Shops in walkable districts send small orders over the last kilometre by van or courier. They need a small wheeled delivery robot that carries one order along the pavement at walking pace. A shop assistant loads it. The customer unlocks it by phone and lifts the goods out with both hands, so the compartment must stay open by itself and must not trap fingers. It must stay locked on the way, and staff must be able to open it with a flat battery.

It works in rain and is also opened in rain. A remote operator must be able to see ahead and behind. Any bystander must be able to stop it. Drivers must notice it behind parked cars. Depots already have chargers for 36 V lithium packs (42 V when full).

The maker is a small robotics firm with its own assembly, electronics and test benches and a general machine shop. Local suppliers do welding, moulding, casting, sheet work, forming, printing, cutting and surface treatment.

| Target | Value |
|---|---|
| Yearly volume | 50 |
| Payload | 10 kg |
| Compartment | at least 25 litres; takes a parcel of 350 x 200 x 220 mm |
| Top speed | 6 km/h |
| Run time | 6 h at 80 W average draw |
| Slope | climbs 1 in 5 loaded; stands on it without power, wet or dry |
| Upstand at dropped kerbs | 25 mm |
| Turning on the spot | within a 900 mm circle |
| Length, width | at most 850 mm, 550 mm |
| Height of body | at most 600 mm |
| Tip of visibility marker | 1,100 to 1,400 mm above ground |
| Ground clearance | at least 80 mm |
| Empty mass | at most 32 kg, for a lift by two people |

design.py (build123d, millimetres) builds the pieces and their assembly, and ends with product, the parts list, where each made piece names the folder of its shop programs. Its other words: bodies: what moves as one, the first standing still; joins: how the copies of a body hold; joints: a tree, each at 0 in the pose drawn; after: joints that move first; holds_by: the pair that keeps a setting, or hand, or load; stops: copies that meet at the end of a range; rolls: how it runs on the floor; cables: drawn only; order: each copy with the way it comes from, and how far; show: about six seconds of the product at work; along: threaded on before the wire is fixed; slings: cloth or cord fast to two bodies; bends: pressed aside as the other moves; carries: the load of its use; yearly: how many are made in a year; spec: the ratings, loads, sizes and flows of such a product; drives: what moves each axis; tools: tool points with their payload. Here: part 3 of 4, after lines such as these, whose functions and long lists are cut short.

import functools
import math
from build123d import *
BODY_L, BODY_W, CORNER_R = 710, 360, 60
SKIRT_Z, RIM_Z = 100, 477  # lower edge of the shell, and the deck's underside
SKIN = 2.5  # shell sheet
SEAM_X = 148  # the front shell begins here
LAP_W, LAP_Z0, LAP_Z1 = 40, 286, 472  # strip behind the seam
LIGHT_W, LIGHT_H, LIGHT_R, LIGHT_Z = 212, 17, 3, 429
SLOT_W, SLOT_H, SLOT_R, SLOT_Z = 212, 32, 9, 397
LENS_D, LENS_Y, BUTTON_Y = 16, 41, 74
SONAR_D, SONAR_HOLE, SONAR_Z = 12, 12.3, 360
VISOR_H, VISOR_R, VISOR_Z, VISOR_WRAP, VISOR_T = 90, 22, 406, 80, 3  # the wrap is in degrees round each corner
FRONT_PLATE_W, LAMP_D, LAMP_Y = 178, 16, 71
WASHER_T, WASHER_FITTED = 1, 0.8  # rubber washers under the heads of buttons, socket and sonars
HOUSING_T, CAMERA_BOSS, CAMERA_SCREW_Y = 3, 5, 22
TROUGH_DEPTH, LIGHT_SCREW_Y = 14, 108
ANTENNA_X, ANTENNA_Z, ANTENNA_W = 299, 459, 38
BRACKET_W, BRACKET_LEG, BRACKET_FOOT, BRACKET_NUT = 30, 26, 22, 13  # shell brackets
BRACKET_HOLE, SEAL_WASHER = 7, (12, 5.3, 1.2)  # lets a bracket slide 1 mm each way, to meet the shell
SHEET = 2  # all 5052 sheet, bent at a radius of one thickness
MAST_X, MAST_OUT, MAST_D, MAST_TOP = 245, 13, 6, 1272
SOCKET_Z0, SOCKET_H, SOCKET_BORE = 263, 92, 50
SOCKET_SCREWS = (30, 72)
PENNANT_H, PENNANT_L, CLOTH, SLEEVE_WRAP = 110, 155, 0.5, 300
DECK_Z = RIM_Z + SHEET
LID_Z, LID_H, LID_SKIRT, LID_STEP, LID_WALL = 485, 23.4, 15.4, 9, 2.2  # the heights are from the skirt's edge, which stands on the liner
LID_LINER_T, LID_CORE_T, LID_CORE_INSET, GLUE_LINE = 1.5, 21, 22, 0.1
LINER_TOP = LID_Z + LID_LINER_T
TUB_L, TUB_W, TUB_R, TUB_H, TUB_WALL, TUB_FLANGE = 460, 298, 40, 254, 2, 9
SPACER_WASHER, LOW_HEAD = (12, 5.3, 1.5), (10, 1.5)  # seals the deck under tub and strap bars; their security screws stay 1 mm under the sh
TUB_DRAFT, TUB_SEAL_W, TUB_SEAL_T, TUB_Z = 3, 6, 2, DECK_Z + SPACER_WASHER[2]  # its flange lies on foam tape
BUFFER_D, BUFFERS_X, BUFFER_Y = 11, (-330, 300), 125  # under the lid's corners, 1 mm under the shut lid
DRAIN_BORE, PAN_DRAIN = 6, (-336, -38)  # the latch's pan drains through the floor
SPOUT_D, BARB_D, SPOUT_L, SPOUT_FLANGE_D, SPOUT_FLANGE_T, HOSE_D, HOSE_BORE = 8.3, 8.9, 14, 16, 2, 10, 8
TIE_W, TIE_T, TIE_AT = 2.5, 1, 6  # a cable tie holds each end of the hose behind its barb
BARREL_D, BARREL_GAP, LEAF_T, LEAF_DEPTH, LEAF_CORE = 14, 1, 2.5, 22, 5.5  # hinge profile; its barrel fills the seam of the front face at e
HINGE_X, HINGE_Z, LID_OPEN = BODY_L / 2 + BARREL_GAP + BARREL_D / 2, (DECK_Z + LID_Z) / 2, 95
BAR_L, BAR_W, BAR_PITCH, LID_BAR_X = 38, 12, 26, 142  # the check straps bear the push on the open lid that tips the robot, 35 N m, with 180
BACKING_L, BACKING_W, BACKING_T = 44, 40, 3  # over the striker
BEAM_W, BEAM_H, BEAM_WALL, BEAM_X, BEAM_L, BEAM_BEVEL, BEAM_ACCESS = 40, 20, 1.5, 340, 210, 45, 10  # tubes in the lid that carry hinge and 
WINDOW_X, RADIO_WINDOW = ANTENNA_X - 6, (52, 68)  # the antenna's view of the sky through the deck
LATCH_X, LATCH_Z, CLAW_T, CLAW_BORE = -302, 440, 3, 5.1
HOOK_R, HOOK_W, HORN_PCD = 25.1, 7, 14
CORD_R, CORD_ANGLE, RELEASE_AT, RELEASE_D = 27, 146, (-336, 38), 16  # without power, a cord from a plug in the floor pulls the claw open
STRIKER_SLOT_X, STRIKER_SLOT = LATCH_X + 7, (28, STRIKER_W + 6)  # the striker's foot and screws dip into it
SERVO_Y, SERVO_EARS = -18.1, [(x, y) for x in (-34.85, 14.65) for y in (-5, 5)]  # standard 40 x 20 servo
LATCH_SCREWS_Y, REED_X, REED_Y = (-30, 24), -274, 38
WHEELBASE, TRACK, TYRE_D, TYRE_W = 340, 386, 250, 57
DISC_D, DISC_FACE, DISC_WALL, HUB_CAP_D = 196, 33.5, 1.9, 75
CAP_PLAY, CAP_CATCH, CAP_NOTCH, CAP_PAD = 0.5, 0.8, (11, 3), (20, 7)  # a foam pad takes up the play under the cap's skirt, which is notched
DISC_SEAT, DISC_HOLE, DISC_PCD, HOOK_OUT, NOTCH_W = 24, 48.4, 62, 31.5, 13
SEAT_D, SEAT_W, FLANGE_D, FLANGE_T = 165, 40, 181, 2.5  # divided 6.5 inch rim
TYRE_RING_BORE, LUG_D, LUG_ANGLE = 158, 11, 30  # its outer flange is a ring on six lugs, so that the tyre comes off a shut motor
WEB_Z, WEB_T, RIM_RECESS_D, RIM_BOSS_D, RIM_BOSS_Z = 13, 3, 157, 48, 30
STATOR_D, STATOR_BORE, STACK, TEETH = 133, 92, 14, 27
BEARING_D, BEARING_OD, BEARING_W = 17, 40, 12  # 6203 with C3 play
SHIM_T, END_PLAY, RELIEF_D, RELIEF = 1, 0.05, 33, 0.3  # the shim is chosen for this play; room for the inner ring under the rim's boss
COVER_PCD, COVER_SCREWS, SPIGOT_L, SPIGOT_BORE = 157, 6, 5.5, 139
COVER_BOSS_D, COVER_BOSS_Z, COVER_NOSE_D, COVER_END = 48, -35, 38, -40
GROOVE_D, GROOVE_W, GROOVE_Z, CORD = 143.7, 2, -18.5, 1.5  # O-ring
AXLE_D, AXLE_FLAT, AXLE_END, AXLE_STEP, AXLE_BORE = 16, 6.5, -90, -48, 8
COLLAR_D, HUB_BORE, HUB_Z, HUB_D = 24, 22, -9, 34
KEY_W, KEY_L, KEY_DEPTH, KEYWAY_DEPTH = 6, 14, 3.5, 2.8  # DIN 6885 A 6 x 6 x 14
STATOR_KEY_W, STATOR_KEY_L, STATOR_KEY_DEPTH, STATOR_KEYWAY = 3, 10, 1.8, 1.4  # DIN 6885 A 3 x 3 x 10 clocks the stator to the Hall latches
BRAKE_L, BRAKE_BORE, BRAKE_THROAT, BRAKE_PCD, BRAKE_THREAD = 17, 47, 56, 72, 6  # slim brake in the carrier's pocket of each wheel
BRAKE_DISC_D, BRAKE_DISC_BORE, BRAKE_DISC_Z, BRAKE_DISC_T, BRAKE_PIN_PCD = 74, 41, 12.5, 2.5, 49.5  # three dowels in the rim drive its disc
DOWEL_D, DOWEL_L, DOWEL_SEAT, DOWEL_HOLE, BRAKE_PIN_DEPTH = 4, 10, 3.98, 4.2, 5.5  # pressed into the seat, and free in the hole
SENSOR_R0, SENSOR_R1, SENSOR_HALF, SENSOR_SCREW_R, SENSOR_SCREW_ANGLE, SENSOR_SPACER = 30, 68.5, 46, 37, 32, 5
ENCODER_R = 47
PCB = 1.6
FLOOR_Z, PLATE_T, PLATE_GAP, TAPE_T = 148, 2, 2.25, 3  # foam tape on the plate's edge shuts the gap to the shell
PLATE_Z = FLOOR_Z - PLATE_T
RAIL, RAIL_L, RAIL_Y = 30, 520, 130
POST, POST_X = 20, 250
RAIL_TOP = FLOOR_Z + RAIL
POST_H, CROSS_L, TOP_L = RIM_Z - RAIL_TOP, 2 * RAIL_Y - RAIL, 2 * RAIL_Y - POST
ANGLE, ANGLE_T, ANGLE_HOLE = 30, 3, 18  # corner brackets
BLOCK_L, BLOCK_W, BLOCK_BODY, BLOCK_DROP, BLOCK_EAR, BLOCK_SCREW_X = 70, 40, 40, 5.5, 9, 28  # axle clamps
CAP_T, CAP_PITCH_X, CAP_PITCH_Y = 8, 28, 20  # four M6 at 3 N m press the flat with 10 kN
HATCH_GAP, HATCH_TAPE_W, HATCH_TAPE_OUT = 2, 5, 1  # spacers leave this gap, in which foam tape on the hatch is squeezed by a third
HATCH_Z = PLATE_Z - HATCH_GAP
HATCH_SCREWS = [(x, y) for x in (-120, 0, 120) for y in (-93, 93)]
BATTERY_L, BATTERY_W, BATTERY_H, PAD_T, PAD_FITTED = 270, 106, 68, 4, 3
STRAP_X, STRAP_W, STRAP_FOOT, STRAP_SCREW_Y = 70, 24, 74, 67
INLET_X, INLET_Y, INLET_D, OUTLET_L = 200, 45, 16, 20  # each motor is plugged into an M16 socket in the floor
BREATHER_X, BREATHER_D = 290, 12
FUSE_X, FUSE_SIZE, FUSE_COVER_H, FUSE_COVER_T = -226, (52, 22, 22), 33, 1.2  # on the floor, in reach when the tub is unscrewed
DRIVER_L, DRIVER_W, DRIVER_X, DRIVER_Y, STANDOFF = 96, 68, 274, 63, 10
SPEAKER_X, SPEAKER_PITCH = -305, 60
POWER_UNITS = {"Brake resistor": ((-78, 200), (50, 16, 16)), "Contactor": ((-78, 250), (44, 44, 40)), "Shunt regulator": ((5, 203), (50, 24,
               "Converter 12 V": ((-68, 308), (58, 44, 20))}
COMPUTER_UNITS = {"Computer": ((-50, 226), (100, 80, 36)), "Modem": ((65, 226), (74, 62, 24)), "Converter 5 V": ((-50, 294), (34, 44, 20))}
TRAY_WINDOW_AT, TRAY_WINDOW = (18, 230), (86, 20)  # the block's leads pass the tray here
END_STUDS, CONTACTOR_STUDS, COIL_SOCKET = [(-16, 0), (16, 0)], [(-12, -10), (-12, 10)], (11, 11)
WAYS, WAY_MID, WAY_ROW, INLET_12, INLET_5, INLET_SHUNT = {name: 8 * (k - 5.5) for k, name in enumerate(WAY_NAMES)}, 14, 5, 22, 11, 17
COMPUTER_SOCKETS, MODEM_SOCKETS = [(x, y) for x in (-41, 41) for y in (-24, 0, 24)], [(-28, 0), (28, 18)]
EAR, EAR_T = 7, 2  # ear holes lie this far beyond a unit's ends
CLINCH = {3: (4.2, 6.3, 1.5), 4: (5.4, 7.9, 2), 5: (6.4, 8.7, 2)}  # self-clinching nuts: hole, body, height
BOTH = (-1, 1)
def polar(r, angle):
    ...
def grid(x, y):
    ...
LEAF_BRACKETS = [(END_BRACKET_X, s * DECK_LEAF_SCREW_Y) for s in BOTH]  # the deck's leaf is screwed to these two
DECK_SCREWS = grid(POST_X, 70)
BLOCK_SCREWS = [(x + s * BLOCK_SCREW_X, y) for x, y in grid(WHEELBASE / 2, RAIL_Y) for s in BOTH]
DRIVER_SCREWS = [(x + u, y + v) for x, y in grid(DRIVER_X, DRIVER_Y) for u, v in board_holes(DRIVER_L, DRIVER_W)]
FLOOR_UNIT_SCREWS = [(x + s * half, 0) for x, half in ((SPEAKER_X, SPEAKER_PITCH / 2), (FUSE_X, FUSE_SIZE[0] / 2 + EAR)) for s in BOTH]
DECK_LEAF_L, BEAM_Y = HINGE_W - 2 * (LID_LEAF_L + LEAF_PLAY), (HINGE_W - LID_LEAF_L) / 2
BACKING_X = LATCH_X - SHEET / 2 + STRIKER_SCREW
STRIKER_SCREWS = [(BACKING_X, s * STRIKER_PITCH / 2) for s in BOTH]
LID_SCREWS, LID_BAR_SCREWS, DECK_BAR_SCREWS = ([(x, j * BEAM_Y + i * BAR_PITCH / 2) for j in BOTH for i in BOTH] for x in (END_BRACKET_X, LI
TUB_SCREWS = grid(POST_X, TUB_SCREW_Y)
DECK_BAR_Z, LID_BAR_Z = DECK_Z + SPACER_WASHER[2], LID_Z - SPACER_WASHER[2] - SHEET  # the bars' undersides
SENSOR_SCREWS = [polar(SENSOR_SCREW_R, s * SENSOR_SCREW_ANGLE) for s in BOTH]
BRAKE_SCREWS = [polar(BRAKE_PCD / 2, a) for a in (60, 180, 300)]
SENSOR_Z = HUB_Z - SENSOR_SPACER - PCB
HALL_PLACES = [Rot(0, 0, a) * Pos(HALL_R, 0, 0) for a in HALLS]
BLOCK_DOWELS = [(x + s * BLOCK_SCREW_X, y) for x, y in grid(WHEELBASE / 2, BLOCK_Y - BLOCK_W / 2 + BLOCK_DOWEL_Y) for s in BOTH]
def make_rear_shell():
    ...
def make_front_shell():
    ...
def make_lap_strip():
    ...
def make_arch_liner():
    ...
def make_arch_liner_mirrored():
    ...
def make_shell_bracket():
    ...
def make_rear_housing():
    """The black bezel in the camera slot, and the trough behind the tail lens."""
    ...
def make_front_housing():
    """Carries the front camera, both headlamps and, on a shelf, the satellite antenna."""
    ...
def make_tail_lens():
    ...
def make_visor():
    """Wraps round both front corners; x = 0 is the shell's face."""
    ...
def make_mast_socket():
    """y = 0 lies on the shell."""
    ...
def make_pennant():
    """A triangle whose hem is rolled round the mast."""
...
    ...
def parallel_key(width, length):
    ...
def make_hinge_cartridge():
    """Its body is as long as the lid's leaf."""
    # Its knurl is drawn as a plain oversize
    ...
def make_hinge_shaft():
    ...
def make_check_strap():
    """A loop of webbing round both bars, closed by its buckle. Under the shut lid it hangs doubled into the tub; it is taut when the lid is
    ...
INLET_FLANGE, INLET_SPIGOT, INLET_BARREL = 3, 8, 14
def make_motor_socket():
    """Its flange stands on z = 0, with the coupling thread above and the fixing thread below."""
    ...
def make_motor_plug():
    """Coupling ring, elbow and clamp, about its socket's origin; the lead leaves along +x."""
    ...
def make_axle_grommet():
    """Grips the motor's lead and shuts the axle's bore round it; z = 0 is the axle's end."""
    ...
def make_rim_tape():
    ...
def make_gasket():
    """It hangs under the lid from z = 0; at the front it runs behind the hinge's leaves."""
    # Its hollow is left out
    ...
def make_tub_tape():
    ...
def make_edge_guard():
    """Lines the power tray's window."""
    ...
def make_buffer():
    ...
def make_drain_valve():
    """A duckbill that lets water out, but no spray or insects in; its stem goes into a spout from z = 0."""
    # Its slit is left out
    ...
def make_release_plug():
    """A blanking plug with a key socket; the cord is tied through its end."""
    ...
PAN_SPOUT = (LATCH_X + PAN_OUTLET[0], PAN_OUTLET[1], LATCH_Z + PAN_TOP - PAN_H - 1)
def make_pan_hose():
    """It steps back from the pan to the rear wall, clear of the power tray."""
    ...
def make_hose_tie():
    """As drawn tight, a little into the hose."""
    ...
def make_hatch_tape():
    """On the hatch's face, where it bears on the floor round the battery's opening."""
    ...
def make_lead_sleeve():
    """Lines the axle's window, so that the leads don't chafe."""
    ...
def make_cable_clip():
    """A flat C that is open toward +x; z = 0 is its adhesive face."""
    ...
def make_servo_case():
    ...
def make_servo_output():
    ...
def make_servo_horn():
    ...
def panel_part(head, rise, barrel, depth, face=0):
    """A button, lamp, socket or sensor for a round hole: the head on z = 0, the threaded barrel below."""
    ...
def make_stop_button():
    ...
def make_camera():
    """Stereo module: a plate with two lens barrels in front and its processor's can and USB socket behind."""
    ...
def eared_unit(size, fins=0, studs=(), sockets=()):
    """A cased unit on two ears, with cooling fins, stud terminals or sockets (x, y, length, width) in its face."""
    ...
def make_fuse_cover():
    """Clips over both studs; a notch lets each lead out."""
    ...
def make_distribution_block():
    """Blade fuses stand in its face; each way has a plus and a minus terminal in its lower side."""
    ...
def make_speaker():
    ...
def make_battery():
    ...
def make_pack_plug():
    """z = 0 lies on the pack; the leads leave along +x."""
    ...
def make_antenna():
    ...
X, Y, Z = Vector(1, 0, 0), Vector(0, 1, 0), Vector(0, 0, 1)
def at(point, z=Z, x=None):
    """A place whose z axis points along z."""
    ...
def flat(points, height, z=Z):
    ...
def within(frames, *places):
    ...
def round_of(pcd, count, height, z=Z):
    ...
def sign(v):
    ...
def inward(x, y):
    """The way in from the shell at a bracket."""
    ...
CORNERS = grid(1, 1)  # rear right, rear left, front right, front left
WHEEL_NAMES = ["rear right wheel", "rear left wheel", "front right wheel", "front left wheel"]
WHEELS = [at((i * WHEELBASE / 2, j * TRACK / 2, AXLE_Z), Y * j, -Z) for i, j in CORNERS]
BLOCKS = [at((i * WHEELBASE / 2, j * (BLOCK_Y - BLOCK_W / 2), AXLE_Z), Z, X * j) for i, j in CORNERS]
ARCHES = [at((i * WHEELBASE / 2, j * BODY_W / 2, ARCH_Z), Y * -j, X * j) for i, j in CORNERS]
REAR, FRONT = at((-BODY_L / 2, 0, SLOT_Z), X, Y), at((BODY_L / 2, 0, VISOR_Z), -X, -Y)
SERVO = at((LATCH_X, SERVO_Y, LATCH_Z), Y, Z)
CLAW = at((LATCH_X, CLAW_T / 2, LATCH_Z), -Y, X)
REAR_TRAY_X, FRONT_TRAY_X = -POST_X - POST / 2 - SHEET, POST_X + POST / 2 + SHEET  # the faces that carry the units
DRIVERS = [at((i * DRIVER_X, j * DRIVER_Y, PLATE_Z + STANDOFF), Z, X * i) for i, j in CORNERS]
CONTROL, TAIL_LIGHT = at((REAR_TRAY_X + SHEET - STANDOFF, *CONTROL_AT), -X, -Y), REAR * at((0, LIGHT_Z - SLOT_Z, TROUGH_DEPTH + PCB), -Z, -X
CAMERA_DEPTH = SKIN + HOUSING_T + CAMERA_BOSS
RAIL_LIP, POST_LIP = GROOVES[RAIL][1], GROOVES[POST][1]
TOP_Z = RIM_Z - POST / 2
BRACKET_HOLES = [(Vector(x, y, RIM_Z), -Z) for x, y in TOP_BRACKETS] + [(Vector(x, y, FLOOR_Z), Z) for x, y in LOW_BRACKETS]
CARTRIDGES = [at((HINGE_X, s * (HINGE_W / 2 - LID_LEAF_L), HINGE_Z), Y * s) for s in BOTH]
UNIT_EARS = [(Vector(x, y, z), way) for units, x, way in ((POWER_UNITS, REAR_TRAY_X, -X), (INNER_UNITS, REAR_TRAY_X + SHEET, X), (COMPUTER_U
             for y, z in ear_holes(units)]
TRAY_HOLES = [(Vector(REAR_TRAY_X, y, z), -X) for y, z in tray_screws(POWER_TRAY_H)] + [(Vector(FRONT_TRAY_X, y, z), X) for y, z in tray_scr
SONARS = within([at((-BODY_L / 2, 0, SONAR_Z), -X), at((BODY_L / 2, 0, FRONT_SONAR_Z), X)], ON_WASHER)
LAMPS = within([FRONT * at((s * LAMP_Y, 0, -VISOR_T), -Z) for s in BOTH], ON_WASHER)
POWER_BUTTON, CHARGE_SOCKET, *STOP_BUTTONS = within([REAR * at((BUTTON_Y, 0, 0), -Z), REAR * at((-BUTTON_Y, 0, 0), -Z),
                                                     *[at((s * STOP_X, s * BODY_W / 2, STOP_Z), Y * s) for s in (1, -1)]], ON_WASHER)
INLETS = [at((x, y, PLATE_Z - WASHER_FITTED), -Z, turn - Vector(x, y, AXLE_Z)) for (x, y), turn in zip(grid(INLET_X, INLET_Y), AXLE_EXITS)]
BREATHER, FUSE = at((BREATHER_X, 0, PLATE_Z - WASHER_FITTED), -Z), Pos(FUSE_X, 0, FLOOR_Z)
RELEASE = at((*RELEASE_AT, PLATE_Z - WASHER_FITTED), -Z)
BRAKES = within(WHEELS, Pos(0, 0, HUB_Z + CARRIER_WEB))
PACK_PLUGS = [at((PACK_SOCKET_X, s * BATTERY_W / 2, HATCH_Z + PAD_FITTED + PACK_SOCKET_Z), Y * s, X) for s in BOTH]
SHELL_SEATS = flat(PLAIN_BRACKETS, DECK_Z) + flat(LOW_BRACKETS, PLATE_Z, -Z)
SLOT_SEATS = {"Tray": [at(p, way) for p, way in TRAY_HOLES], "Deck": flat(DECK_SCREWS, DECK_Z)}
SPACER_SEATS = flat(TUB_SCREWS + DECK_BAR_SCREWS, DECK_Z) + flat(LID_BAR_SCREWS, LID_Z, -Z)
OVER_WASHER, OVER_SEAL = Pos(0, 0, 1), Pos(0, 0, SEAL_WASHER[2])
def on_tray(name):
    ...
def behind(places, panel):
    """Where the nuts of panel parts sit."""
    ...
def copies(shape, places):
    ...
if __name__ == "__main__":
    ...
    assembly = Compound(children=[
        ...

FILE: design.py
        *copies(make_top_member(), [at((s * POST_X, -TOP_L / 2, TOP_Z), Y, X) for s in BOTH]),  # Top member
        *copies(button_screw(5, 16), [at((i * POST_X, j * (TOP_L / 2 + POST_LIP), TOP_Z), Y * j) for i, j in CORNERS]),  # Top member screw
        *copies(make_corner_bracket(), [at((i * (POST_X - POST / 2), j * RAIL_Y, RAIL_TOP), Y * i, X * -i) for i, j in CORNERS]),  # Corner bracket
        *copies(button_screw(6, 10), flat(grid(POST_X - POST / 2 - ANGLE_HOLE, RAIL_Y), RAIL_TOP + ANGLE_T)),  # Corner rail screw
        *copies(button_screw(5, 8), [at((i * (POST_X - POST / 2 - ANGLE_T), j * RAIL_Y, RAIL_TOP + ANGLE_HOLE), X * -i) for i, j in CORNERS]),  # Corner post screw
        *copies(hammer_nut(POST), [at((i * (POST_X - POST / 2 + POST_LIP), j * RAIL_Y, RAIL_TOP + ANGLE_HOLE), X * -i, Z) for i, j in CORNERS]),  # Post nut
        *copies(hammer_nut(POST), [at(p - way * (SHEET + POST_LIP), way, Z) for p, way in TRAY_HOLES]),  # Post nut
        *copies(hammer_nut(POST), [at((x, y, RIM_Z - POST_LIP), Z, Y) for x, y in DECK_SCREWS]),  # Top member nut
        *copies(hammer_nut(POST), [at((-POST_X - POST / 2 + POST_LIP, y, TOP_Z), -X, Y) for y in LATCH_SCREWS_Y]),  # Top member nut
        *copies(hammer_nut(POST), [at((x, y, RIM_Z - POST_LIP), Z, Y * -sign(y)) for x, y in TUB_SCREWS + DECK_BAR_SCREWS]),  # Top member nut
        *copies(make_axle_block(), BLOCKS),  # Axle block
        *copies(dowel(), flat(BLOCK_DOWELS, FLOOR_Z - 0.1 - DOWEL_L)),  # Block dowel
        *copies(cap_screw(6, 20), flat(BLOCK_SCREWS, PLATE_Z - BLOCK_EAR, -Z)),  # Block screw
        *copies(make_axle_cap(), within(BLOCKS, Pos(0, 0, -AXLE_FLAT - CAP_T))),  # Axle cap
        *copies(cap_screw(6, 20), within(BLOCKS, *flat(grid(CAP_PITCH_X / 2, CAP_PITCH_Y / 2), -AXLE_FLAT - CAP_T, -Z))),  # Axle cap screw
        *copies(make_motor_socket(), INLETS),  # Motor socket
        *copies(sealing_washer(21, INLET_D), INLETS),  # Motor socket washer
        *copies(nut(INLET_D, 19, 3), behind(INLETS, WASHER_FITTED + PLATE_T)),  # Motor socket nut
        *copies(make_motor_plug(), INLETS),  # Motor plug
        BREATHER * panel_part(17, 6, BREATHER_D, 7),  # Breather-1
        BREATHER * sealing_washer(15, BREATHER_D),  # Breather washer-1
        *copies(nut(BREATHER_D, 15, 3), behind([BREATHER], WASHER_FITTED + PLATE_T)),  # Breather nut
        RELEASE * make_release_plug(),  # Release plug-1
        RELEASE * sealing_washer(21, RELEASE_D),  # Release plug washer-1
        *copies(nut(RELEASE_D, 19, 3), behind([RELEASE], WASHER_FITTED + PLATE_T)),  # Release nut
        *copies(make_cable_clip(), [at((i * WHEELBASE / 2, j * (RAIL_Y - RAIL), RAIL_TOP), Z, Y * -j) for i, j in CORNERS]),  # Cable clip
        # Hub motors and wheels
        *copies(make_axle(), WHEELS),  # Axle
        *copies(parallel_key(KEY_W, KEY_L), within(WHEELS, at((HUB_BORE / 2 - KEY_DEPTH, 0, 0), X, Z))),  # Key
        *copies(make_lead_sleeve(), WHEELS),  # Lead sleeve
        *copies(make_axle_grommet(), within(WHEELS, Pos(0, 0, AXLE_END))),  # Axle grommet
        *copies(make_stator_carrier(), WHEELS),  # Stator carrier
        *copies(parallel_key(STATOR_KEY_W, STATOR_KEY_L), within(WHEELS, at((STATOR_KEY_DEPTH - STATOR_BORE / 2, 0, 0), -X, Z))),  # Stator key
        *copies(make_stator_stack(), WHEELS),  # Stator
        *copies(make_stator_winding(), WHEELS),  # Stator winding
        *copies(ring(6, 3.2, SENSOR_SPACER), within(WHEELS, *flat(SENSOR_SCREWS, SENSOR_Z + PCB))),  # Sensor spacer
        *copies(make_sensor_board(), within(WHEELS, Pos(0, 0, SENSOR_Z))),  # Sensor board
        *copies(make_hall_latch(), within(WHEELS, *HALL_PLACES)),  # Hall latch
        *copies(button_screw(3, 10), within(WHEELS, *flat(SENSOR_SCREWS, SENSOR_Z, -Z))),  # Sensor screw
        *copies(make_brake(), BRAKES),  # Brake
        *copies(make_brake_disc(), BRAKES),  # Brake disc
        *copies(button_screw(4, 8), within(WHEELS, *flat(BRAKE_SCREWS, HUB_Z, -Z))),  # Brake screw
        *copies(dowel(), within(WHEELS, *round_of(BRAKE_PIN_PCD, 3, WEB_Z + BRAKE_PIN_DEPTH - DOWEL_L))),  # Brake pin

        *copies(ring(24.4, BEARING_D, BEARING_W), within(WHEELS, Pos(0, 0, -SEAT_W / 2 - BEARING_W), Pos(0, 0, WEB_Z))),  # Bearing inner ring
        *copies(ring(BEARING_OD, 24.8, BEARING_W), within(WHEELS, Pos(0, 0, -SEAT_W / 2 - BEARING_W), Pos(0, 0, WEB_Z))),  # Bearing outer ring
        *copies(ring(24, BEARING_D + 0.06, SHIM_T), within(WHEELS, Pos(0, 0, HUB_END))),  # Bearing shim
        *copies(make_rim(), WHEELS),  # Rim
        *copies(make_magnet_ring(), WHEELS),  # Magnet ring
        *copies(make_tyre(), WHEELS),  # Tyre
        *copies(make_tyre_ring(), within(WHEELS, Pos(0, 0, SEAT_W / 2))),  # Tyre ring
        *copies(button_screw(4, 8), within(within(WHEELS, Rot(0, 0, LUG_ANGLE)), *round_of(COVER_PCD, COVER_SCREWS, SEAT_W / 2 + SHEET))),  # Tyre ring screw
        *copies(make_motor_cover(), WHEELS),  # Motor cover
        *copies(make_shaft_seal(), within(WHEELS, Pos(0, 0, COVER_END))),  # Shaft seal
        *copies(make_o_ring(), within(WHEELS, Pos(0, 0, GROOVE_Z + GROOVE_W / 2))),  # Cover O-ring
        *copies(ring(2 * ENCODER_R + 6, 2 * ENCODER_R - 6, 2.4), within(WHEELS, Pos(0, 0, -SEAT_W / 2))),  # Encoder ring
        *copies(cap_screw(4, 10), within(WHEELS, *round_of(COVER_PCD, COVER_SCREWS, -RIM_FACE, -Z))),  # Cover screw
        *copies(make_wheel_disc(), WHEELS),  # Wheel disc
        *copies(button_screw(4, 8), within(WHEELS, *round_of(DISC_PCD, 3, DISC_SEAT + DISC_WALL))),  # Disc screw
        *copies(ring(CAP_PAD[0], 0, CAP_PAD[1]), within(WHEELS, Pos(0, 0, (RIM_BOSS_Z + CAP_INSIDE - CAP_PAD[1]) / 2))),  # Cap pad
        *copies(make_hub_cap(), WHEELS),  # Hub cap
        # Electrics
        *copies(ring(CLINCH[3][0], 3, STANDOFF), flat(DRIVER_SCREWS, PLATE_Z)),  # Standoff
        *copies(ring(CLINCH[3][0], 3, STANDOFF), [at((REAR_TRAY_X + SHEET, y, z), -X) for y, z in CONTROL_SCREWS]),  # Standoff
        *copies(make_driver_board(), DRIVERS),  # Driver board
        CONTROL * make_control_board(),  # Control board-1
        *copies(button_screw(3, 6), flat(DRIVER_SCREWS, PLATE_Z + STANDOFF + PCB)),  # Board screw
        *copies(button_screw(3, 6), [at((REAR_TRAY_X + SHEET - STANDOFF - PCB, y, z), -X) for y, z in CONTROL_SCREWS]),  # Board screw
        at((REAR_TRAY_X, 0, 0), X, Y) * make_power_tray(),  # Power tray-1
        at((REAR_TRAY_X, *TRAY_WINDOW_AT), X, Y) * make_edge_guard(),  # Edge guard-1
        at((FRONT_TRAY_X - SHEET, 0, 0), X, Y) * make_computer_tray(),  # Computer tray-1
        *copies(ring(10, 5.3, 1), SLOT_SEATS["Tray"]),  # Tray washer
        *copies(button_screw(5, 8), within(SLOT_SEATS["Tray"], OVER_WASHER)),  # Tray screw
        FUSE * eared_unit(FUSE_SIZE, studs=END_STUDS),  # Fuse holder-1
        FUSE * make_fuse_cover(),  # Fuse cover-1
        on_tray("Brake resistor") * eared_unit(POWER_UNITS["Brake resistor"][1], fins=4, studs=END_STUDS),  # Brake resistor-1
        on_tray("Contactor") * eared_unit(POWER_UNITS["Contactor"][1], studs=CONTACTOR_STUDS, sockets=[(*COIL_SOCKET, 12, 7)]),  # Contactor-1
        on_tray("Shunt regulator") * eared_unit(POWER_UNITS["Shunt regulator"][1], fins=4, sockets=[(s * INLET_SHUNT, 0, 7, 12) for s in BOTH]),  # Shunt regulator-1
        on_tray("Distribution block") * make_distribution_block(),  # Distribution block-1
        on_tray("Converter 12 V") * eared_unit(POWER_UNITS["Converter 12 V"][1], fins=6, sockets=[(s * INLET_12, 0, 7, 20) for s in BOTH]),  # Converter 12 V-1
        on_tray("Converter 5 V") * eared_unit(COMPUTER_UNITS["Converter 5 V"][1], fins=2, sockets=[(s * INLET_5, 0, 7, 14) for s in BOTH]),  # Converter 5 V-1
        on_tray("Computer") * eared_unit(COMPUTER_UNITS["Computer"][1], fins=12, sockets=[(*p, 8, 14) for p in COMPUTER_SOCKETS]),  # Computer-1
        on_tray("Modem") * eared_unit(COMPUTER_UNITS["Modem"][1], sockets=[(*p, 8, 10) for p in MODEM_SOCKETS]),  # Modem-1
        Pos(SPEAKER_X, 0, FLOOR_Z) * make_speaker(),  # Loudspeaker-1
        *copies(clinch_nut(4), [at(p - way * SHEET, -way) for p, way in UNIT_EARS]),  # Unit nut
        *copies(clinch_nut(4), flat(FLOOR_UNIT_SCREWS, PLATE_Z, -Z)),  # Unit nut
        *copies(button_screw(4, 8), [at(p + way * EAR_T, way) for p, way in UNIT_EARS]),  # Unit screw
        *copies(button_screw(4, 8), flat(FLOOR_UNIT_SCREWS, FLOOR_Z + EAR_T)),  # Unit screw
        Pos(0, 0, HATCH_Z - SHEET) * make_hatch(),  # Hatch-1
        Pos(0, 0, HATCH_Z) * make_hatch_tape(),  # Hatch seal-1
        *copies(ring(*SEAL_WASHER[:2], HATCH_GAP), flat(HATCH_SCREWS, HATCH_Z)),  # Hatch spacer
        *copies(clinch_nut(5), flat(HATCH_SCREWS, FLOOR_Z)),  # Hatch nut
        *copies(button_screw(5, 10), flat(HATCH_SCREWS, HATCH_Z - SHEET, -Z)),  # Hatch screw
        Pos(0, 0, HATCH_Z) * make_battery_pad(),  # Battery pad-1
        Pos(0, 0, HATCH_Z + PAD_FITTED) * make_battery(),  # Battery-1
        PACK_PLUGS[0] * make_pack_plug(),  # Power plug-1
        PACK_PLUGS[1] * make_pack_plug(),  # Signal plug-1
        *copies(make_battery_strap(), [at((s * STRAP_X, 0, HATCH_Z), Z, Y) for s in BOTH]),  # Battery strap
        *copies(clinch_nut(4), flat(grid(STRAP_X, STRAP_SCREW_Y), HATCH_Z - SHEET, -Z)),  # Strap nut
        *copies(button_screw(4, 8), flat(grid(STRAP_X, STRAP_SCREW_Y), HATCH_Z + SHEET)),  # Strap screw
        # Shell
        Pos(0, 0, 0) * make_rear_shell(),  # Rear shell-1
        Pos(0, 0, 0) * make_front_shell(),  # Front shell-1
        *copies(make_lap_strip(), [at((SEAM_X, s * (BODY_W / 2 - SKIN), (LAP_Z0 + LAP_Z1) / 2), Y * -s, X * s) for s in BOTH]),  # Lap strip
        *copies(make_arch_liner(), ARCHES[::3]),  # Arch liner
        *copies(make_arch_liner_mirrored(), ARCHES[1:3]),  # Arch liner mirrored
        *copies(make_shell_bracket(), [at(p - inward(p.X, p.Y) * BRACKET_NUT, way, inward(p.X, p.Y)) for p, way in BRACKET_HOLES]),  # Shell bracket
        *copies(clinch_nut(5), [at(p + way * SHEET, way) for p, way in BRACKET_HOLES]),  # Bracket nut
        *copies(ring(*SEAL_WASHER), SHELL_SEATS),  # Shell washer
        *copies(button_screw(5, 8), within(SHELL_SEATS, OVER_SEAL)),  # Shell screw
        REAR * make_rear_housing(),  # Rear housing-1
        REAR * Pos(0, LIGHT_Z - SLOT_Z, 0) * make_tail_lens(),  # Tail lens-1
        TAIL_LIGHT * make_light_board(),  # Light board-1
        *copies(tapping_screw(), [REAR * Pos(s * LIGHT_SCREW_Y, LIGHT_Z - SLOT_Z, TROUGH_DEPTH + PCB) for s in BOTH]),  # Light screw
        FRONT * make_front_housing(),  # Front housing-1
        Pos(BODY_L / 2, 0, VISOR_Z) * make_visor(),  # Visor-1
        *copies(ring(LENS_D + 6, LENS_D, CAMERA_BOSS + 2), within([REAR, FRONT], *[Pos(s * LENS_Y, 0, SKIN + HOUSING_T - 1) for s in BOTH])),  # Lens seal
        *copies(make_camera(), within([REAR, FRONT], Pos(0, 0, CAMERA_DEPTH))),  # Camera
        *copies(tapping_screw(), within([REAR, FRONT], *[Pos(s * CAMERA_SCREW_Y, 0, CAMERA_DEPTH + 3) for s in BOTH])),  # Camera screw
        POWER_BUTTON * panel_part(22, 2, 19, 30, face=14.5),  # Power button-1
        *copies(nut(19, 22, 3), behind([POWER_BUTTON], WASHER_FITTED + SKIN + HOUSING_T)),  # Power button nut
        CHARGE_SOCKET * panel_part(21, 2.5, LAMP_D, 22, face=14),  # Charge socket-1
        *copies(panel_part(19, 2, LAMP_D, 24, face=14), LAMPS),  # Headlamp
        *copies(nut(LAMP_D, 19, 3), behind([CHARGE_SOCKET], WASHER_FITTED + SKIN + HOUSING_T) + behind(LAMPS, WASHER_FITTED + VISOR_T + SKIN + HOUSING_T)),  # Panel nut
        *copies(panel_part(15, 1.5, SONAR_D, 20, face=10), SONARS),  # Sonar
        *copies(nut(SONAR_D, 15, 3), behind(SONARS, WASHER_FITTED + SKIN)),  # Sonar nut
        *copies(make_stop_button(), STOP_BUTTONS),  # Stop button
        *copies(ring(29, 22, 6), behind(STOP_BUTTONS, WASHER_FITTED + SKIN)),  # Stop button nut
        POWER_BUTTON * sealing_washer(22, 19),  # Power button washer-1
        CHARGE_SOCKET * sealing_washer(21, LAMP_D),  # Charge socket washer-1
        *copies(sealing_washer(19, LAMP_D), LAMPS),  # Headlamp washer
        *copies(sealing_washer(15, SONAR_D), SONARS),  # Sonar washer
        *copies(sealing_washer(29, 22), STOP_BUTTONS),  # Stop button washer
        Pos(ANTENNA_X, 0, ANTENNA_Z) * make_antenna(),  # Antenna-1
        Pos(MAST_X, -BODY_W / 2, SOCKET_Z0) * make_mast_socket(),  # Mast socket-1
        *copies(insert(), [at((MAST_X, -BODY_W / 2, SOCKET_Z0 + z), Y) for z in SOCKET_SCREWS]),  # Socket insert
        *copies(button_screw(5, 10), [at((MAST_X, SKIN - BODY_W / 2, SOCKET_Z0 + z), Y) for z in SOCKET_SCREWS]),  # Socket screw
        Pos(MAST_X, -BODY_W / 2 - MAST_OUT, SOCKET_Z0 + SOCKET_H - SOCKET_BORE) * ring(MAST_D, 0, MAST_TOP - SOCKET_Z0 - SOCKET_H + SOCKET_BORE),  # Mast-1
        Pos(MAST_X, -BODY_W / 2 - MAST_OUT, MAST_TOP - PENNANT_H / 2) * make_pennant(),  # Pennant-1
        # Deck, tub, lid, hinges and latch
        Pos(0, 0, RIM_Z) * make_deck(),  # Deck-1
        Pos(0, 0, RIM_Z) * make_rim_tape(),  # Deck seal-1
        Pos(WINDOW_X, 0, DECK_Z) * make_antenna_window(),  # Antenna window-1
        *copies(ring(*SEAL_WASHER), SLOT_SEATS["Deck"]),  # Deck washer
        *copies(button_screw(5, 8), within(SLOT_SEATS["Deck"], OVER_SEAL)),  # Deck screw
        Pos(STRIKER_SLOT_X, 0, DECK_Z) * make_latch_collar(),  # Latch collar-1
        *copies(make_buffer(), flat([(x, s * BUFFER_Y) for x in BUFFERS_X for s in BOTH], DECK_Z, -Z)),  # Lid buffer
        Pos(*PAN_DRAIN, PLATE_Z) * make_drain_spout(),  # Drain spout-1
        Pos(*PAN_DRAIN, PLATE_Z - SPOUT_FLANGE_T) * make_drain_valve(),  # Drain valve-1
        Pos(0, 0, 0) * make_pan_hose(),  # Pan hose-1
        *copies(make_hose_tie(), [Pos(*PAN_DRAIN, PLATE_Z + TIE_AT), Pos(PAN_SPOUT) * Pos(0, 0, 1 - TIE_AT)]),  # Hose tie
        Pos(0, 0, DECK_Z) * make_tub_tape(),  # Tub seal-1
        Pos(0, 0, TUB_Z) * make_tub(),  # Tub-1
        *copies(ring(*SPACER_WASHER), SPACER_SEATS),  # Spacer washer
        *copies(security_screw(), flat(TUB_SCREWS, TUB_Z + TUB_WALL)),  # Tub screw
        *copies(make_strap_bar(), [Pos(x, s * BEAM_Y, z) for x, z in ((POST_X, DECK_BAR_Z), (LID_BAR_X, LID_BAR_Z)) for s in BOTH]),  # Strap bar
        *copies(security_screw(), flat(DECK_BAR_SCREWS, DECK_BAR_Z + SHEET) + flat(LID_BAR_SCREWS, LID_BAR_Z, -Z)),  # Bar screw
        *copies(make_check_strap(), [Pos(0, s * BEAM_Y, 0) for s in BOTH]),  # Check strap
        Pos(0, 0, LID_Z) * make_gasket(),  # Gasket-1
        Pos(0, 0, LINER_TOP + GLUE_LINE) * make_lid(),  # Lid-1
        Pos(0, 0, LID_Z) * make_lid_liner(),  # Lid liner-1
        Pos(0, 0, LINER_TOP) * make_lid_core(),  # Lid core-1
        *copies(make_lid_beam(), [at((BEAM_X, s * BEAM_Y, LINER_TOP + BEAM_H / 2), -X, -Y) for s in BOTH]),  # Lid beam
        *copies(clinch_nut(5), flat(LID_SCREWS + LID_BAR_SCREWS, LINER_TOP + BEAM_WALL)),  # Lid nut
        *copies(button_screw(5, 10), flat(LID_SCREWS, LID_Z - LEAF_T, -Z)),  # Lid screw
        Pos(BACKING_X, 0, LINER_TOP) * make_backing_plate(),  # Backing plate-1
        Pos(REED_X, REED_Y, LINER_TOP) * ring(10, 0, 3),  # Lid magnet-1
        at((LATCH_X - SHEET / 2, 0, LID_Z), -Z, X) * make_striker(),  # Striker-1
        *copies(clinch_nut(5), flat(STRIKER_SCREWS, LINER_TOP + BACKING_T)),  # Striker nut
        *copies(button_screw(5, 10), flat(STRIKER_SCREWS, LID_Z - SHEET, -Z)),  # Striker screw
        at((HINGE_X, 0, HINGE_Z), -Y, X) * make_deck_leaf(),  # Deck leaf-1
        *copies(button_screw(5, 10), flat(LEAF_BRACKETS, DECK_Z + LEAF_T)),  # Leaf screw
        *copies(make_lid_leaf(), [at((HINGE_X, s * BEAM_Y, HINGE_Z), Y, X) for s in BOTH]),  # Lid leaf
        *copies(make_hinge_cartridge(), CARTRIDGES),  # Hinge cartridge
        *copies(make_hinge_shaft(), CARTRIDGES),  # Hinge shaft
        Pos(LATCH_X, 0, LATCH_Z) * make_latch_housing(),  # Latch housing-1
        *copies(button_screw(5, 10), [at((-POST_X - POST / 2 - 5, y, TOP_Z), -X) for y in LATCH_SCREWS_Y]),  # Latch screw
        SERVO * make_servo_case(),  # Servo case-1
        SERVO * Pos(0, 0, 9.6) * make_servo_output(),  # Servo output-1
        SERVO * Pos(0, 0, 12.1) * make_servo_horn(),  # Servo horn-1
        *copies(tapping_screw(), within([SERVO], *flat(SERVO_EARS, 0, -Z))),  # Servo screw
        CLAW * make_claw(),  # Claw-1
        *copies(button_screw(3, 6), within([CLAW], *round_of(HORN_PCD, 2, 0, -Z))),  # Claw screw
        at((LATCH_X, -1, LATCH_Z), Y) * ring(5, 0, 20),  # Claw dowel-1
        Pos(REED_X, REED_Y, RIM_Z - 21) * ring(6, 0, 20),  # Reed switch-1
    ])

# ---------------------------------------------------------------- Product

def made(name, material, finish, **more):
    return {name: {"folder": name.lower().replace(" ", "_"), "material": material, "finish": finish, **more}}


def unit(name, bought, material, finish, grams, **more):
    return {name: {"bought": bought, "material": material, "finish": finish, "grams": grams, **more}}


def thread(male, d, pitch, z0, z1, x=0, y=0):
    return {"male": male, "d": d, "pitch": pitch, "from": [x, y, z0], "to": [x, y, z1]}


def some(name, first, last=None):
    """The names of copies first to last."""
    return [f"{name}-{k}" for k in range(first, (last or first) + 1)]


def of_wheel(k, name, count=1):
    return some(name, k * count + 1, (k + 1) * count)


def put(names, way=None, travel=None, **more):
    return {"put": names, **({"from": list(way), "travel": travel} if way is not None else {}), **more}


def group(name, *steps):
    return {"group": name, "steps": list(steps)}


WHITE, GREEN, ORANGE, BLACK = "#f0eff4 plastic", "#3e6064 plastic", "#dd7520 plastic", "black plastic"
AL_SHEET, AL_PLATE, AL_PROFILE = "aluminium 5052-H32", "aluminium 6061-T6", "aluminium 6063-T6"
MOTOR = "frameless outer-rotor motor 133 x 14, 27 teeth, 30 magnets N42SH, 36 V, 5 N m, 12 N m peak"
CARTRIDGE, SERVO_NAME = "torque hinge cartridge 10 x 40, knurled body and 6 mm shaft, 1.8 N m, sealed", "waterproof standard servo 40 x 20, 180 degrees, metal gears, position feedback wire, 6 V, 2 N m"
BRAKE_NAME, FUSE_NAME = "slim spring-applied brake 5 N m, 36 V 12 W, 86 x 17", "MIDI fuse holder with its cover and fuse 30 A, 58 V"
SCREWS = {
    "Cross member screw": "ISO7380 M8x20", "Plate screw": "ISO7380 M6x10", "Post screw": "ISO4762 M5x35", "Top member screw": "ISO7380 M5x16",
    "Corner rail screw": "ISO7380 M6x10", "Corner post screw": "ISO7380 M5x8", "Block screw": "ISO4762 M6x20", "Axle cap screw": "ISO4762 M6x20",
    "Sensor screw": "ISO7380 M3x10", "Cover screw": "ISO4762 M4x10", "Disc screw": "ISO7380 M4x8", "Board screw": "ISO7380 M3x6", "Tray screw": "ISO7380 M5x8",
    "Unit screw": "ISO7380 M4x8", "Hatch screw": "ISO7380 M5x10", "Strap screw": "ISO7380 M4x8", "Shell screw": "ISO7380 M5x8", "Socket screw": "ISO7380 M5x10",
    "Deck screw": "ISO7380 M5x8", "Lid screw": "ISO7380 M5x10", "Leaf screw": "ISO7380 M5x10", "Latch screw": "ISO7380 M5x10", "Claw screw": "ISO7380 M3x6",
    "Light screw": "TAPPING 2.9x9.5", "Camera screw": "TAPPING 2.9x9.5", "Servo screw": "TAPPING 2.9x9.5", "Striker screw": "ISO7380 M5x10",
    "Brake screw": "ISO7380 M4x8", "Tyre ring screw": "ISO7380 M4x8", "Tray washer": "ISO7089 M5"}
STANDARD = {
    "Unit nut": "CLINCH M4", "Strap nut": "CLINCH M4", "Hatch nut": "CLINCH M5", "Bracket nut": "CLINCH M5", "Striker nut": "CLINCH M5", "Standoff": "STANDOFF M3x10", "Socket insert": "INSERT M5x7",
    "Bearing inner ring": "BEARING 6203", "Bearing outer ring": "BEARING 6203", "Cover O-ring": "ORING 143.7x1.5", "Lid magnet": "MAGNET 10x3", "Claw dowel": "ISO2338 5x20",
    "Lid nut": "CLINCH M5", "Block dowel": "ISO2338 4x10", "Brake pin": "ISO2338 4x10", "Lid buffer": "FOOT 11x5"}
RAIL_NUT = ("hammer nut with leaf spring for profile 30, slot 8, M6, steel", "mild steel", "zinc steel", 3.2)
POST_NUT = ("hammer nut with leaf spring for profile 20, slot 6, M5, steel", "mild steel", "zinc steel", 1)
SECURITY_SCREW = ("security screw M5 x 10, pinned star socket, low head 10 x 1.5, A2", "stainless steel", "stainless steel", 2.2)

PIECES = {
    **made("Rear shell", "ASA", WHITE), **made("Front shell", "ASA", GREEN), **made("Lap strip", "ASA", WHITE),
    **made("Arch liner", "ASA", "#c4c4cc plastic"), **made("Arch liner mirrored", "ASA", "#c4c4cc plastic"), **made("Shell bracket", AL_SHEET, "aluminium"),
    **made("Rear housing", "PA12", BLACK), **made("Front housing", "PA12", BLACK), **made("Tail lens", "acrylic", "#b3163c plastic"),
    **made("Visor", "acrylic", "#15171c plastic"), **made("Mast socket", "PA12", "#27494f paint"), **made("Pennant", "fabric", "#467a80 fabric"),
    **made("Deck", AL_SHEET, "black paint"), **made("Tub", "ABS", "#8d9094 plastic"),
    **made("Lid", "ASA", ORANGE), **made("Lid liner", "ASA", "#303236 plastic"), **made("Backing plate", AL_PLATE, "aluminium"), **made("Lid beam", AL_PROFILE, "aluminium"),
    **made("Lid core", "foam", "grey foam"),  # rigid polyurethane foam
    **made("Antenna window", "ASA", "#303236 plastic"),
    **made("Deck leaf", AL_PROFILE, "black anodised aluminium"), **made("Lid leaf", AL_PROFILE, "black anodised aluminium"), **made("Striker", "stainless steel 304", "stainless steel"),
    **made("Claw", "stainless steel 304", "stainless steel"), **made("Latch housing", "PA12", BLACK),
    **made("Axle", "alloy steel 42CrMo4", "blackened steel"), **made("Stator carrier", AL_PLATE, "aluminium"), **made("Rim", "aluminium A356", "aluminium"),
    **made("Motor cover", "aluminium A356", "aluminium"), **made("Wheel disc", "ASA", WHITE), **made("Hub cap", "PA12", "#9a9aa4 plastic"),
    **made("Base plate", AL_PLATE, "aluminium"), **made("Rail", AL_PROFILE, "aluminium"), **made("Cross member", AL_PROFILE, "aluminium"),
    **made("Post", AL_PROFILE, "aluminium"), **made("Top member", AL_PROFILE, "aluminium"), **made("Corner bracket", AL_PROFILE, "aluminium"),
    **made("Axle block", AL_PLATE, "aluminium"), **made("Axle cap", AL_PLATE, "aluminium"), **made("Hatch", AL_SHEET, "aluminium"),
    **made("Battery strap", AL_SHEET, "aluminium"), **made("Battery pad", "foam", "black foam"), **made("Power tray", AL_SHEET, "aluminium"), **made("Computer tray", AL_SHEET, "aluminium"),
    **made("Driver board", "FR4", "green"), **made("Sensor board", "FR4", "green"), **made("Control board", "FR4", "green"), **made("Light board", "FR4", "white"),
    **made("Tyre ring", AL_SHEET, "aluminium"), **made("Latch collar", "rubber EPDM", "black rubber"),
    **made("Drain spout", "PA12", BLACK), **made("Strap bar", "stainless steel 304", "stainless steel"),
    **{name: {"bought": size, "finish": "stainless steel"} for name, size in SCREWS.items()},
    **{name: {"bought": size} for name, size in STANDARD.items()},
    **unit("Rail nut", *RAIL_NUT, threads=[thread(False, 6, 1, 1.6, -4.2)]), **unit("Cross member nut", *RAIL_NUT, threads=[thread(False, 6, 1, 1.6, -4.2)]),
    **unit("Post nut", *POST_NUT, threads=[thread(False, 5, 0.8, 1.3, -3.1)]), **unit("Top member nut", *POST_NUT, threads=[thread(False, 5, 0.8, 1.3, -3.1)]),
    **unit("Motor socket", "panel socket M16, 3 x 15 A and 9 signal poles, keyed, IP67", "PA6", BLACK, 9,
           threads=[thread(True, INLET_D, 1, 0, -INLET_BARREL), thread(True, INLET_D, 1, INLET_FLANGE + INLET_SPIGOT, INLET_FLANGE)]),
    **unit("Motor plug", "angled screw plug M16, 3 x 15 A and 9 signal poles, with clamp for 6 mm cable, IP67", "PA6", BLACK, 10,
           threads=[thread(False, INLET_D, 1, INLET_FLANGE + 1, INLET_FLANGE + INLET_SPIGOT)]),
    **unit("Motor socket nut", "panel nut M16 x 1", "brass", "nickel", 2.5, threads=[thread(False, INLET_D, 1, 0, 3)]),
    **unit("Breather", "membrane breather and drain plug M12 x 1", "PA6", BLACK, 3, threads=[thread(True, BREATHER_D, 1, 0, -7)]),
    **unit("Breather nut", "panel nut M12 x 1", "brass", "nickel", 2, threads=[thread(False, BREATHER_D, 1, 0, 3)]),
    **unit("Release plug", "blanking plug M16 x 1 with a security socket", "PA6", BLACK, 4, threads=[thread(True, RELEASE_D, 1, 0, -12)]),
    **unit("Release nut", "panel nut M16 x 1", "brass", "nickel", 2.5, threads=[thread(False, RELEASE_D, 1, 0, 3)]),
    **unit("Axle grommet", "EPDM sleeve grommet for an 8 mm bore and 6 mm cable", "rubber", "black rubber", 0.5),
    **unit("Cable clip", "self-adhesive flat cable clip, 30 wide, nylon", "PA6", "white plastic", 1.7),
    **unit("Floor seal", "self-adhesive closed-cell EPDM foam tape 3 x 3, 2.3 m long", "foam", "black foam", 3),
    **unit("Deck seal", "self-adhesive closed-cell EPDM foam tape 3 x 2, 2.1 m long", "foam", "black foam", 2),
    **unit("Hatch seal", "self-adhesive closed-cell EPDM foam tape 5 x 3, 0.9 m long", "foam", "black foam", 1.9),
    **unit("Hatch spacer", "aluminium spacer 5.3 x 12 x 2", "aluminium", "aluminium", 0.5),
    **unit("Tub seal", "self-adhesive closed-cell EPDM foam tape 6 x 2, 1.5 m long", "foam", "black foam", 2.4),
    **unit("Cap pad", "self-adhesive closed-cell EPDM foam pad 20 x 7", "foam", "black foam", 0.3),
    **unit("Gasket", "self-adhesive hollow D seal 7 x 8, closed-cell EPDM, 2 m long, ends bonded", "foam", "black rubber", 40),
    **unit("Edge guard", "PVC edge guard for 2 mm sheet, 190 long", "PVC", BLACK, 1),
    **unit("Pan hose", "silicone hose 8 x 10, 255 long", "silicone", "white rubber", 8), **unit("Hose tie", "nylon ratchet tie 2.5 wide, for a 10 mm hose, 80 N", "PA6", BLACK, 0.15, flexible=True),
    **unit("Drain valve", "silicone duckbill valve for a 6 mm bore", "silicone", "black rubber", 0.4),
    **unit("Lens seal", "closed-cell EPDM foam washer 16 x 22 x 7", "foam", "black foam", 0.2),
    **unit("Lead sleeve", "silicone sleeve, 0.5 wall, 10 long", "silicone", "white rubber", 0.15),
    **unit("Key", "parallel key DIN6885 A 6 x 6 x 14, steel C45", "steel C45", "bright steel", 3.6), **unit("Stator key", "parallel key DIN6885 A 3 x 3 x 10, steel C45", "steel C45", "bright steel", 0.7),
    **unit("Stator", MOTOR, "laminated silicon steel", "steel", 470), **unit("Stator winding", MOTOR, "copper", "copper", 210),
    **unit("Magnet ring", MOTOR, "steel ring with neodymium magnets", "nickel", 290),
    **unit("Brake", BRAKE_NAME, "steel, with a potted coil", "zinc steel", 407, threads=[thread(False, 4, 0.7, 0, BRAKE_THREAD, *p) for p in BRAKE_SCREWS]),
    **unit("Brake disc", BRAKE_NAME, "friction lining on an aluminium hub", "dark grey plastic", 25),
    **unit("Hall latch", "Hall latch DRV5013AD in a flat TO-92 case, 5 V", "epoxy", BLACK, 0.1),
    **unit("Sensor spacer", "aluminium spacer, plain, M3 x 5", "aluminium", "aluminium", 0.3),
    **unit("Bearing shim", "shim ring DIN 988, 17 x 24 x 1", "steel", "bright steel", 1.8),
    **unit("Tyre", "flat-free tyre 10 x 2.25 for a two-piece 6.5 inch rim, microcellular polyurethane, 60 kg", "rubber", "black rubber", 620),
    **unit("Shaft seal", "rotary shaft seal 17 x 30 x 7, type A, nbr", "rubber", "black rubber", 7.4),
    **unit("Encoder ring", "multipole encoder ring 100 x 88 x 2.4, 148 poles of 2 mm", "bonded ferrite", "black ferrite", 15),

    **unit("Battery", "lithium-ion battery pack 36 V 14 Ah, 10S, 40 A, with protection board (BMS), thermistor and a 7.5 A fuse in its charge lead", "cells in a PVC sleeve", "#2a62b8 plastic", 3000),
    **unit("Power plug", "angled keyed battery plug, 2 poles, 60 A", "PA6", "yellow plastic", 7), **unit("Signal plug", "angled keyed plug, 5 poles, 7 A", "PA6", BLACK, 5),
    **unit("Fuse holder", FUSE_NAME, "PA6", BLACK, 35), **unit("Fuse cover", FUSE_NAME, "PA6", BLACK, 5),
    **unit("Contactor", "DC contactor 48 V 50 A, normally open, coil 12 V 0.15 A", "PA6", BLACK, 110),
    **unit("Shunt regulator", "shunt regulator (brake chopper) for a 36 V bus, 45 V, 12 A", "aluminium, potted", "aluminium", 45),
    **unit("Brake resistor", "wire-wound resistor in an aluminium housing, 4.7 ohm, 50 W", "aluminium", "#c9a227 paint", 32),
    **unit("Distribution block", "fused distribution block 58 V 40 A, two plus banks and a minus bar, 9 mini blade fuses", "PA6 and brass", "#b02020 plastic", 115),
    **unit("Converter 12 V", "DC-DC converter 20-60 V to 12 V 5 A, 60 W, with input fuse", "aluminium, potted", "aluminium", 90),
    **unit("Converter 5 V", "DC-DC converter 20-60 V to 5 V 5 A, 25 W, with input fuse", "aluminium, potted", "aluminium", 55),
    **unit("Computer", "Linux computer 5 V 15 W: Jetson module on its carrier, with heat sink", "aluminium", "#33363b paint", 250),
    **unit("Modem", "LTE and Wi-Fi modem with satellite receiver, USB, 5 V 4 W", "aluminium", "#5a6470 paint", 125),
    **unit("Antenna", "combined GNSS and LTE antenna 38 x 38, self-adhesive", "ASA", BLACK, 35),
    **unit("Loudspeaker", "waterproof loudspeaker 50 mm, 8 ohm, 2 W", "ABS", BLACK, 40),
    **unit("Camera", "stereo camera module, 82 mm base, USB, 5 V 1.5 W", "aluminium", "#0b0b12 plastic", 40),
    **unit("Power button", "latching power switch for a 19 mm hole, sealed, 5 A", "stainless steel", "stainless steel", 18, threads=[thread(True, 19, 1, 0, -16)]),
    **unit("Power button nut", "panel nut M19 x 1", "brass", "nickel", 3, threads=[thread(False, 19, 1, 0, 3)]),
    **unit("Charge socket", "charge socket 16 mm, 3 poles, 42 V 5 A, with cap", "PA6", "#34343c plastic", 12, threads=[thread(True, LAMP_D, 1, 0, -14)]),
    **unit("Headlamp", "white LED panel lamp 16 mm, 12 V 1 W", "aluminium", "white plastic", 12, threads=[thread(True, LAMP_D, 1, 0, -14)]),
    **unit("Panel nut", "panel nut M16 x 1", "brass", "nickel", 2.5, threads=[thread(False, LAMP_D, 1, 0, 3)]),
    **unit("Sonar", "ultrasonic distance sensor M12, 12 V 0.2 W", "PBT", "#8c8a9c plastic", 8, threads=[thread(True, SONAR_D, 1, 0, -16)]),
    **unit("Sonar nut", "panel nut M12 x 1", "brass", "nickel", 2, threads=[thread(False, SONAR_D, 1, 0, 3)]),
    **unit("Stop button", "emergency stop button 22 mm, 40 mm head, twist release, 1 NC, 3 A", "PA6", "red plastic", 40, threads=[thread(True, 22, 1.5, 0, -14)]),
    **unit("Stop button nut", "fixing ring M22 x 1.5", "PA6", "grey plastic", 4, threads=[thread(False, 22, 1.5, 0, 6)]),
    **{f"{name} washer": {"bought": f"EPDM sealing washer {size} x 1", "material": "rubber", "finish": "black rubber"}
       for name, size in (("Power button", "19 x 22"), ("Charge socket", "16 x 21"), ("Sonar", "12 x 15"), ("Stop button", "22 x 29"),
                          ("Motor socket", "16 x 21"), ("Breather", "12 x 15"), ("Release plug", "16 x 21"), ("Headlamp", "16 x 19"))},
    **{name: {"bought": "bonded sealing washer for M5, stainless steel and EPDM, 5.3 x 12 x 1.2", "material": "stainless steel", "finish": "stainless steel", "grams": 0.7}
       for name in ("Shell washer", "Deck washer")},
    **unit("Mast", "pultruded glass-fibre rod 6 x 967", "glass-fibre", "#e4e0e4 plastic", 52),
    **unit("Hinge cartridge", CARTRIDGE, "stainless steel", "stainless steel", 19), **unit("Hinge shaft", CARTRIDGE, "stainless steel", "stainless steel", 9),
    **unit("Check strap", "polyester webbing strap 12 x 0.8, 600 long, with a stainless slide buckle, 1.5 kN", "fabric", "black fabric", 8),
    **unit("Spacer washer", "bonded sealing washer for M5, stainless steel and EPDM, 5.3 x 12 x 1.5", "stainless steel", "stainless steel", 0.8),
    **unit("Tub screw", *SECURITY_SCREW, threads=[thread(True, 5, 0.8, 0, -10)]), **unit("Bar screw", *SECURITY_SCREW, threads=[thread(True, 5, 0.8, 0, -10)]),
    **unit("Servo case", SERVO_NAME, "pa6, glass-filled", BLACK, 58.8), **unit("Servo output", SERVO_NAME, "brass", "brass", 1.2),
    **unit("Servo horn", "round horn 20 mm, 25-tooth spline, 4 x M3", "aluminium", "aluminium", 2.5, threads=[thread(False, 3, 0.5, 4.5, 1.5, *polar(HORN_PCD / 2, a)) for a in (0, 90, 180, 270)]),
    **unit("Reed switch", "reed switch 6 x 20, normally open, 0.5 A", "ABS", "white plastic", 2),
}

TURNING = {"Rim": 1, "Magnet ring": 1, "Tyre": 1, "Tyre ring": 1, "Tyre ring screw": COVER_SCREWS, "Motor cover": 1, "Shaft seal": 1, "Cover O-ring": 1, "Encoder ring": 1,
           "Bearing outer ring": 2, "Cover screw": COVER_SCREWS, "Wheel disc": 1, "Disc screw": 3, "Cap pad": 1, "Hub cap": 1, "Brake disc": 1, "Brake pin": 3}
BODIES = {
    "chassis": ["Base plate-1"],
    **{wheel: [copy for name, count in TURNING.items() for copy in of_wheel(k, name, count)] for k, wheel in enumerate(WHEEL_NAMES)},
    "lid": ["Lid-1", "Lid liner-1", "Lid core-1", "Lid magnet-1", "Gasket-1", "Striker-1", "Backing plate-1", *some("Lid beam", 1, 2), *some("Lid screw", 1, 4), *some("Lid nut", 1, 8),
            *some("Striker screw", 1, 2), *some("Striker nut", 1, 2), *some("Lid leaf", 1, 2), *some("Hinge cartridge", 1, 2), *some("Strap bar", 3, 4), *some("Bar screw", 5, 8),
            *some("Spacer washer", 9, 12)],
    "claw": ["Claw-1", "Servo output-1", "Servo horn-1", *some("Claw screw", 1, 2)],
}


def wheel_joins(k):
    n, (inner, outer) = k + 1, (2 * k + 1, 2 * k + 2)
    return [[f"Stator carrier-{n}", f"Axle-{n}", "press"], [f"Stator-{n}", f"Stator carrier-{n}", "glue"], [f"Bearing inner ring-{inner}", f"Axle-{n}", "press"],
            [f"Bearing outer ring-{outer}", f"Rim-{n}", "press"], [f"Bearing outer ring-{inner}", f"Motor cover-{n}", "press"], [f"Shaft seal-{n}", f"Motor cover-{n}", "press"],
            [f"Magnet ring-{n}", f"Rim-{n}", "glue"], [f"Encoder ring-{n}", f"Motor cover-{n}", "glue"], [f"Tyre-{n}", f"Rim-{n}", "press"], [f"Hub cap-{n}", f"Wheel disc-{n}", "snap"],
            [f"Lead sleeve-{n}", f"Axle-{n}", "glue"], [f"Axle grommet-{n}", f"Axle-{n}", "glue"], [f"Cap pad-{n}", f"Rim-{n}", "glue"],
            *[[copy, f"Sensor board-{n}", "solder"] for copy in of_wheel(k, "Hall latch", 3)], *[[copy, f"Rim-{n}", "press"] for copy in of_wheel(k, "Brake pin", 3)],
            *[[copy, f"Axle block-{n}", "press"] for copy in of_wheel(k, "Block dowel", 2)]]


def shell_at(x):
    return "Front shell-1" if x > SEAM_X else "Rear shell-1"


LINERS = ["Arch liner-1", "Arch liner mirrored-1", "Arch liner mirrored-2", "Arch liner-2"]
JOINS = [
    *[join for k in range(4) for join in wheel_joins(k)],
    # Nuts and standoffs are self-clinching: the sheet flows into their groove
    *[[copy, "Backing plate-1", "press"] for copy in some("Striker nut", 1, 2)],
    *[[copy, "Base plate-1", "press"] for copy in some("Standoff", 1, 16) + some("Hatch nut", 1, 6) + some("Unit nut", 17, 20)],
    *[[copy, "Power tray-1", "press"] for copy in some("Standoff", 17, 20) + some("Unit nut", 1, 10)],
    *[[copy, "Computer tray-1", "press"] for copy in some("Unit nut", 11, 16)],
    *[[f"Lid nut-{k + 1}", f"Lid beam-{k // 2 % 2 + 1}", "press"] for k in range(8)],
    *[[copy, "Hatch-1", "press"] for copy in some("Strap nut", 1, 4)],
    ["Floor seal-1", "Base plate-1", "glue"], ["Hatch seal-1", "Hatch-1", "glue"], ["Battery pad-1", "Hatch-1", "glue"], ["Battery-1", "Battery pad-1", "glue"],
    *[[copy, "Base plate-1", "glue"] for copy in ["Drain spout-1", *some("Hatch spacer", 1, 6)]],
    ["Release nut-1", "Base plate-1", "glue"], ["Edge guard-1", "Power tray-1", "glue"], ["Power plug-1", "Battery-1", "press"], ["Signal plug-1", "Battery-1", "press"],
    *[[f"Cable clip-{k + 1}", f"Cross member-{k // 2 + 1}", "glue"] for k in range(4)],
    *[[f"Bracket nut-{k}", f"Shell bracket-{k}", "press"] for k in range(1, len(BRACKET_HOLES) + 1)],
    # The brackets are bonded in place, with elastic adhesive, while floor and deck hold them: the frame is their jig
    *[[f"Shell bracket-{k}", shell_at(p.X), "glue"] for k, (p, _) in enumerate(BRACKET_HOLES, 1)],
    ["Front shell-1", "Rear shell-1", "glue"],  # the butt seam is solvent-cemented, with a strip behind it
    *[[strip, shell, "glue"] for strip in some("Lap strip", 1, 2) + LINERS[2:] for shell in ("Rear shell-1", "Front shell-1")],
    *[[copy, "Rear shell-1", "glue"] for copy in LINERS[:2] + ["Rear housing-1"]],
    ["Tail lens-1", "Rear housing-1", "glue"], ["Front housing-1", "Front shell-1", "glue"], ["Visor-1", "Front shell-1", "glue"], ["Antenna-1", "Front housing-1", "glue"],
    *[[copy, "Mast socket-1", "press"] for copy in some("Socket insert", 1, 2)],  # knurled, and melted in
    ["Mast-1", "Mast socket-1", "glue"], ["Pennant-1", "Mast-1", "glue"],
    # The deck's leaf is bedded on elastic adhesive, which seals its screws' holes
    *[[copy, "Deck-1", "glue"] for copy in ["Deck seal-1", "Tub seal-1", "Antenna window-1", "Latch collar-1", "Deck leaf-1", *some("Lid buffer", 1, 4), *some("Spacer washer", 1, 4)]],
    ["Drain valve-1", "Drain spout-1", "press"], ["Pan hose-1", "Latch housing-1", "press"], ["Pan hose-1", "Drain spout-1", "press"], *[[copy, "Pan hose-1", "tie"] for copy in some("Hose tie", 1, 2)],
    # Core and beams are bonded to the lid's skin too, across 0.3 mm of adhesive
    *[[copy, "Lid liner-1", "glue"] for copy in ["Lid-1", "Lid core-1", "Lid magnet-1", "Gasket-1", "Backing plate-1", *some("Lid beam", 1, 2)]],
    *[join for k in (1, 2) for join in ([f"Hinge cartridge-{k}", f"Lid leaf-{k}", "press"], [f"Hinge shaft-{k}", "Deck leaf-1", "press"], [f"Check strap-{k}", f"Strap bar-{k}", "tie"])],
    ["Servo horn-1", "Servo output-1", "press"],  # pushed onto the spline; the dowel's wall keeps it on
    ["Claw dowel-1", "Latch housing-1", "glue"], ["Reed switch-1", "Latch housing-1", "glue"],
]


def wheel_steps(k):
    """One wheel is built aside: its stator on the axle, its rotor in the rim, and its cover; the tyre goes on last, from outside."""
    out, w = Y * CORNERS[k][1], functools.partial(of_wheel, k)
    inner, outer = ([f"Bearing inner ring-{n}", f"Bearing outer ring-{n}"] for n in (2 * k + 1, 2 * k + 2))
    return [
        group(f"sensors {k + 1}", put(w("Sensor board")), put(w("Hall latch", 3), out, 20)),
        group(f"stator {k + 1}", put(w("Axle")), put(w("Key") + w("Lead sleeve"), -Z, 20), put(w("Stator carrier"), out, 50), put(w("Stator key"), Z, 20),
              put(w("Stator") + w("Stator winding"), -out, 120), put(w("Brake") + w("Brake disc"), out, 50), put(w("Brake screw", 3), -out, 110),
              put(w("Sensor spacer", 2), -out, 110), put([f"@sensors {k + 1}"], -out, 100), put(w("Sensor screw", 2), -out, 110), put(inner, -out, 80), put(w("Bearing shim"), out, 30),
              put(w("Axle grommet"), -out, 20)),
        group(f"cover {k + 1}", put(w("Motor cover")), put(w("Shaft seal"), -out, 20), put(w("Cover O-ring"), out, 20), put(w("Encoder ring"), out, 20)),
        group(WHEEL_NAMES[k], put(w("Rim")), put(w("Brake pin", 3), -out, 50), put(w("Magnet ring"), -out, 40), put(outer, -out, 70), put([f"@stator {k + 1}"], -out, 70),
              put([f"@cover {k + 1}"], -out, 90), put(w("Cover screw", COVER_SCREWS), -out, 90), put(w("Tyre"), out, 70), put(w("Tyre ring"), out, 20),
              put(w("Tyre ring screw", COVER_SCREWS), out, 30), put(w("Wheel disc"), out, 20), put(w("Disc screw", 3) + w("Cap pad"), out, 30), put(w("Hub cap"), out, 25)),
        group(f"block {k + 1}", put(w("Axle block")), put(w("Block dowel", 2), Z, 20)),
    ]


def by_side(name, count, way, travel, first=1):
    """Copies that alternate between right and left, or rear and front, go in from opposite sides."""
    names = some(name, first, first + count - 1)
    return [put(names[0::2], -way, travel), put(names[1::2], way, travel)]
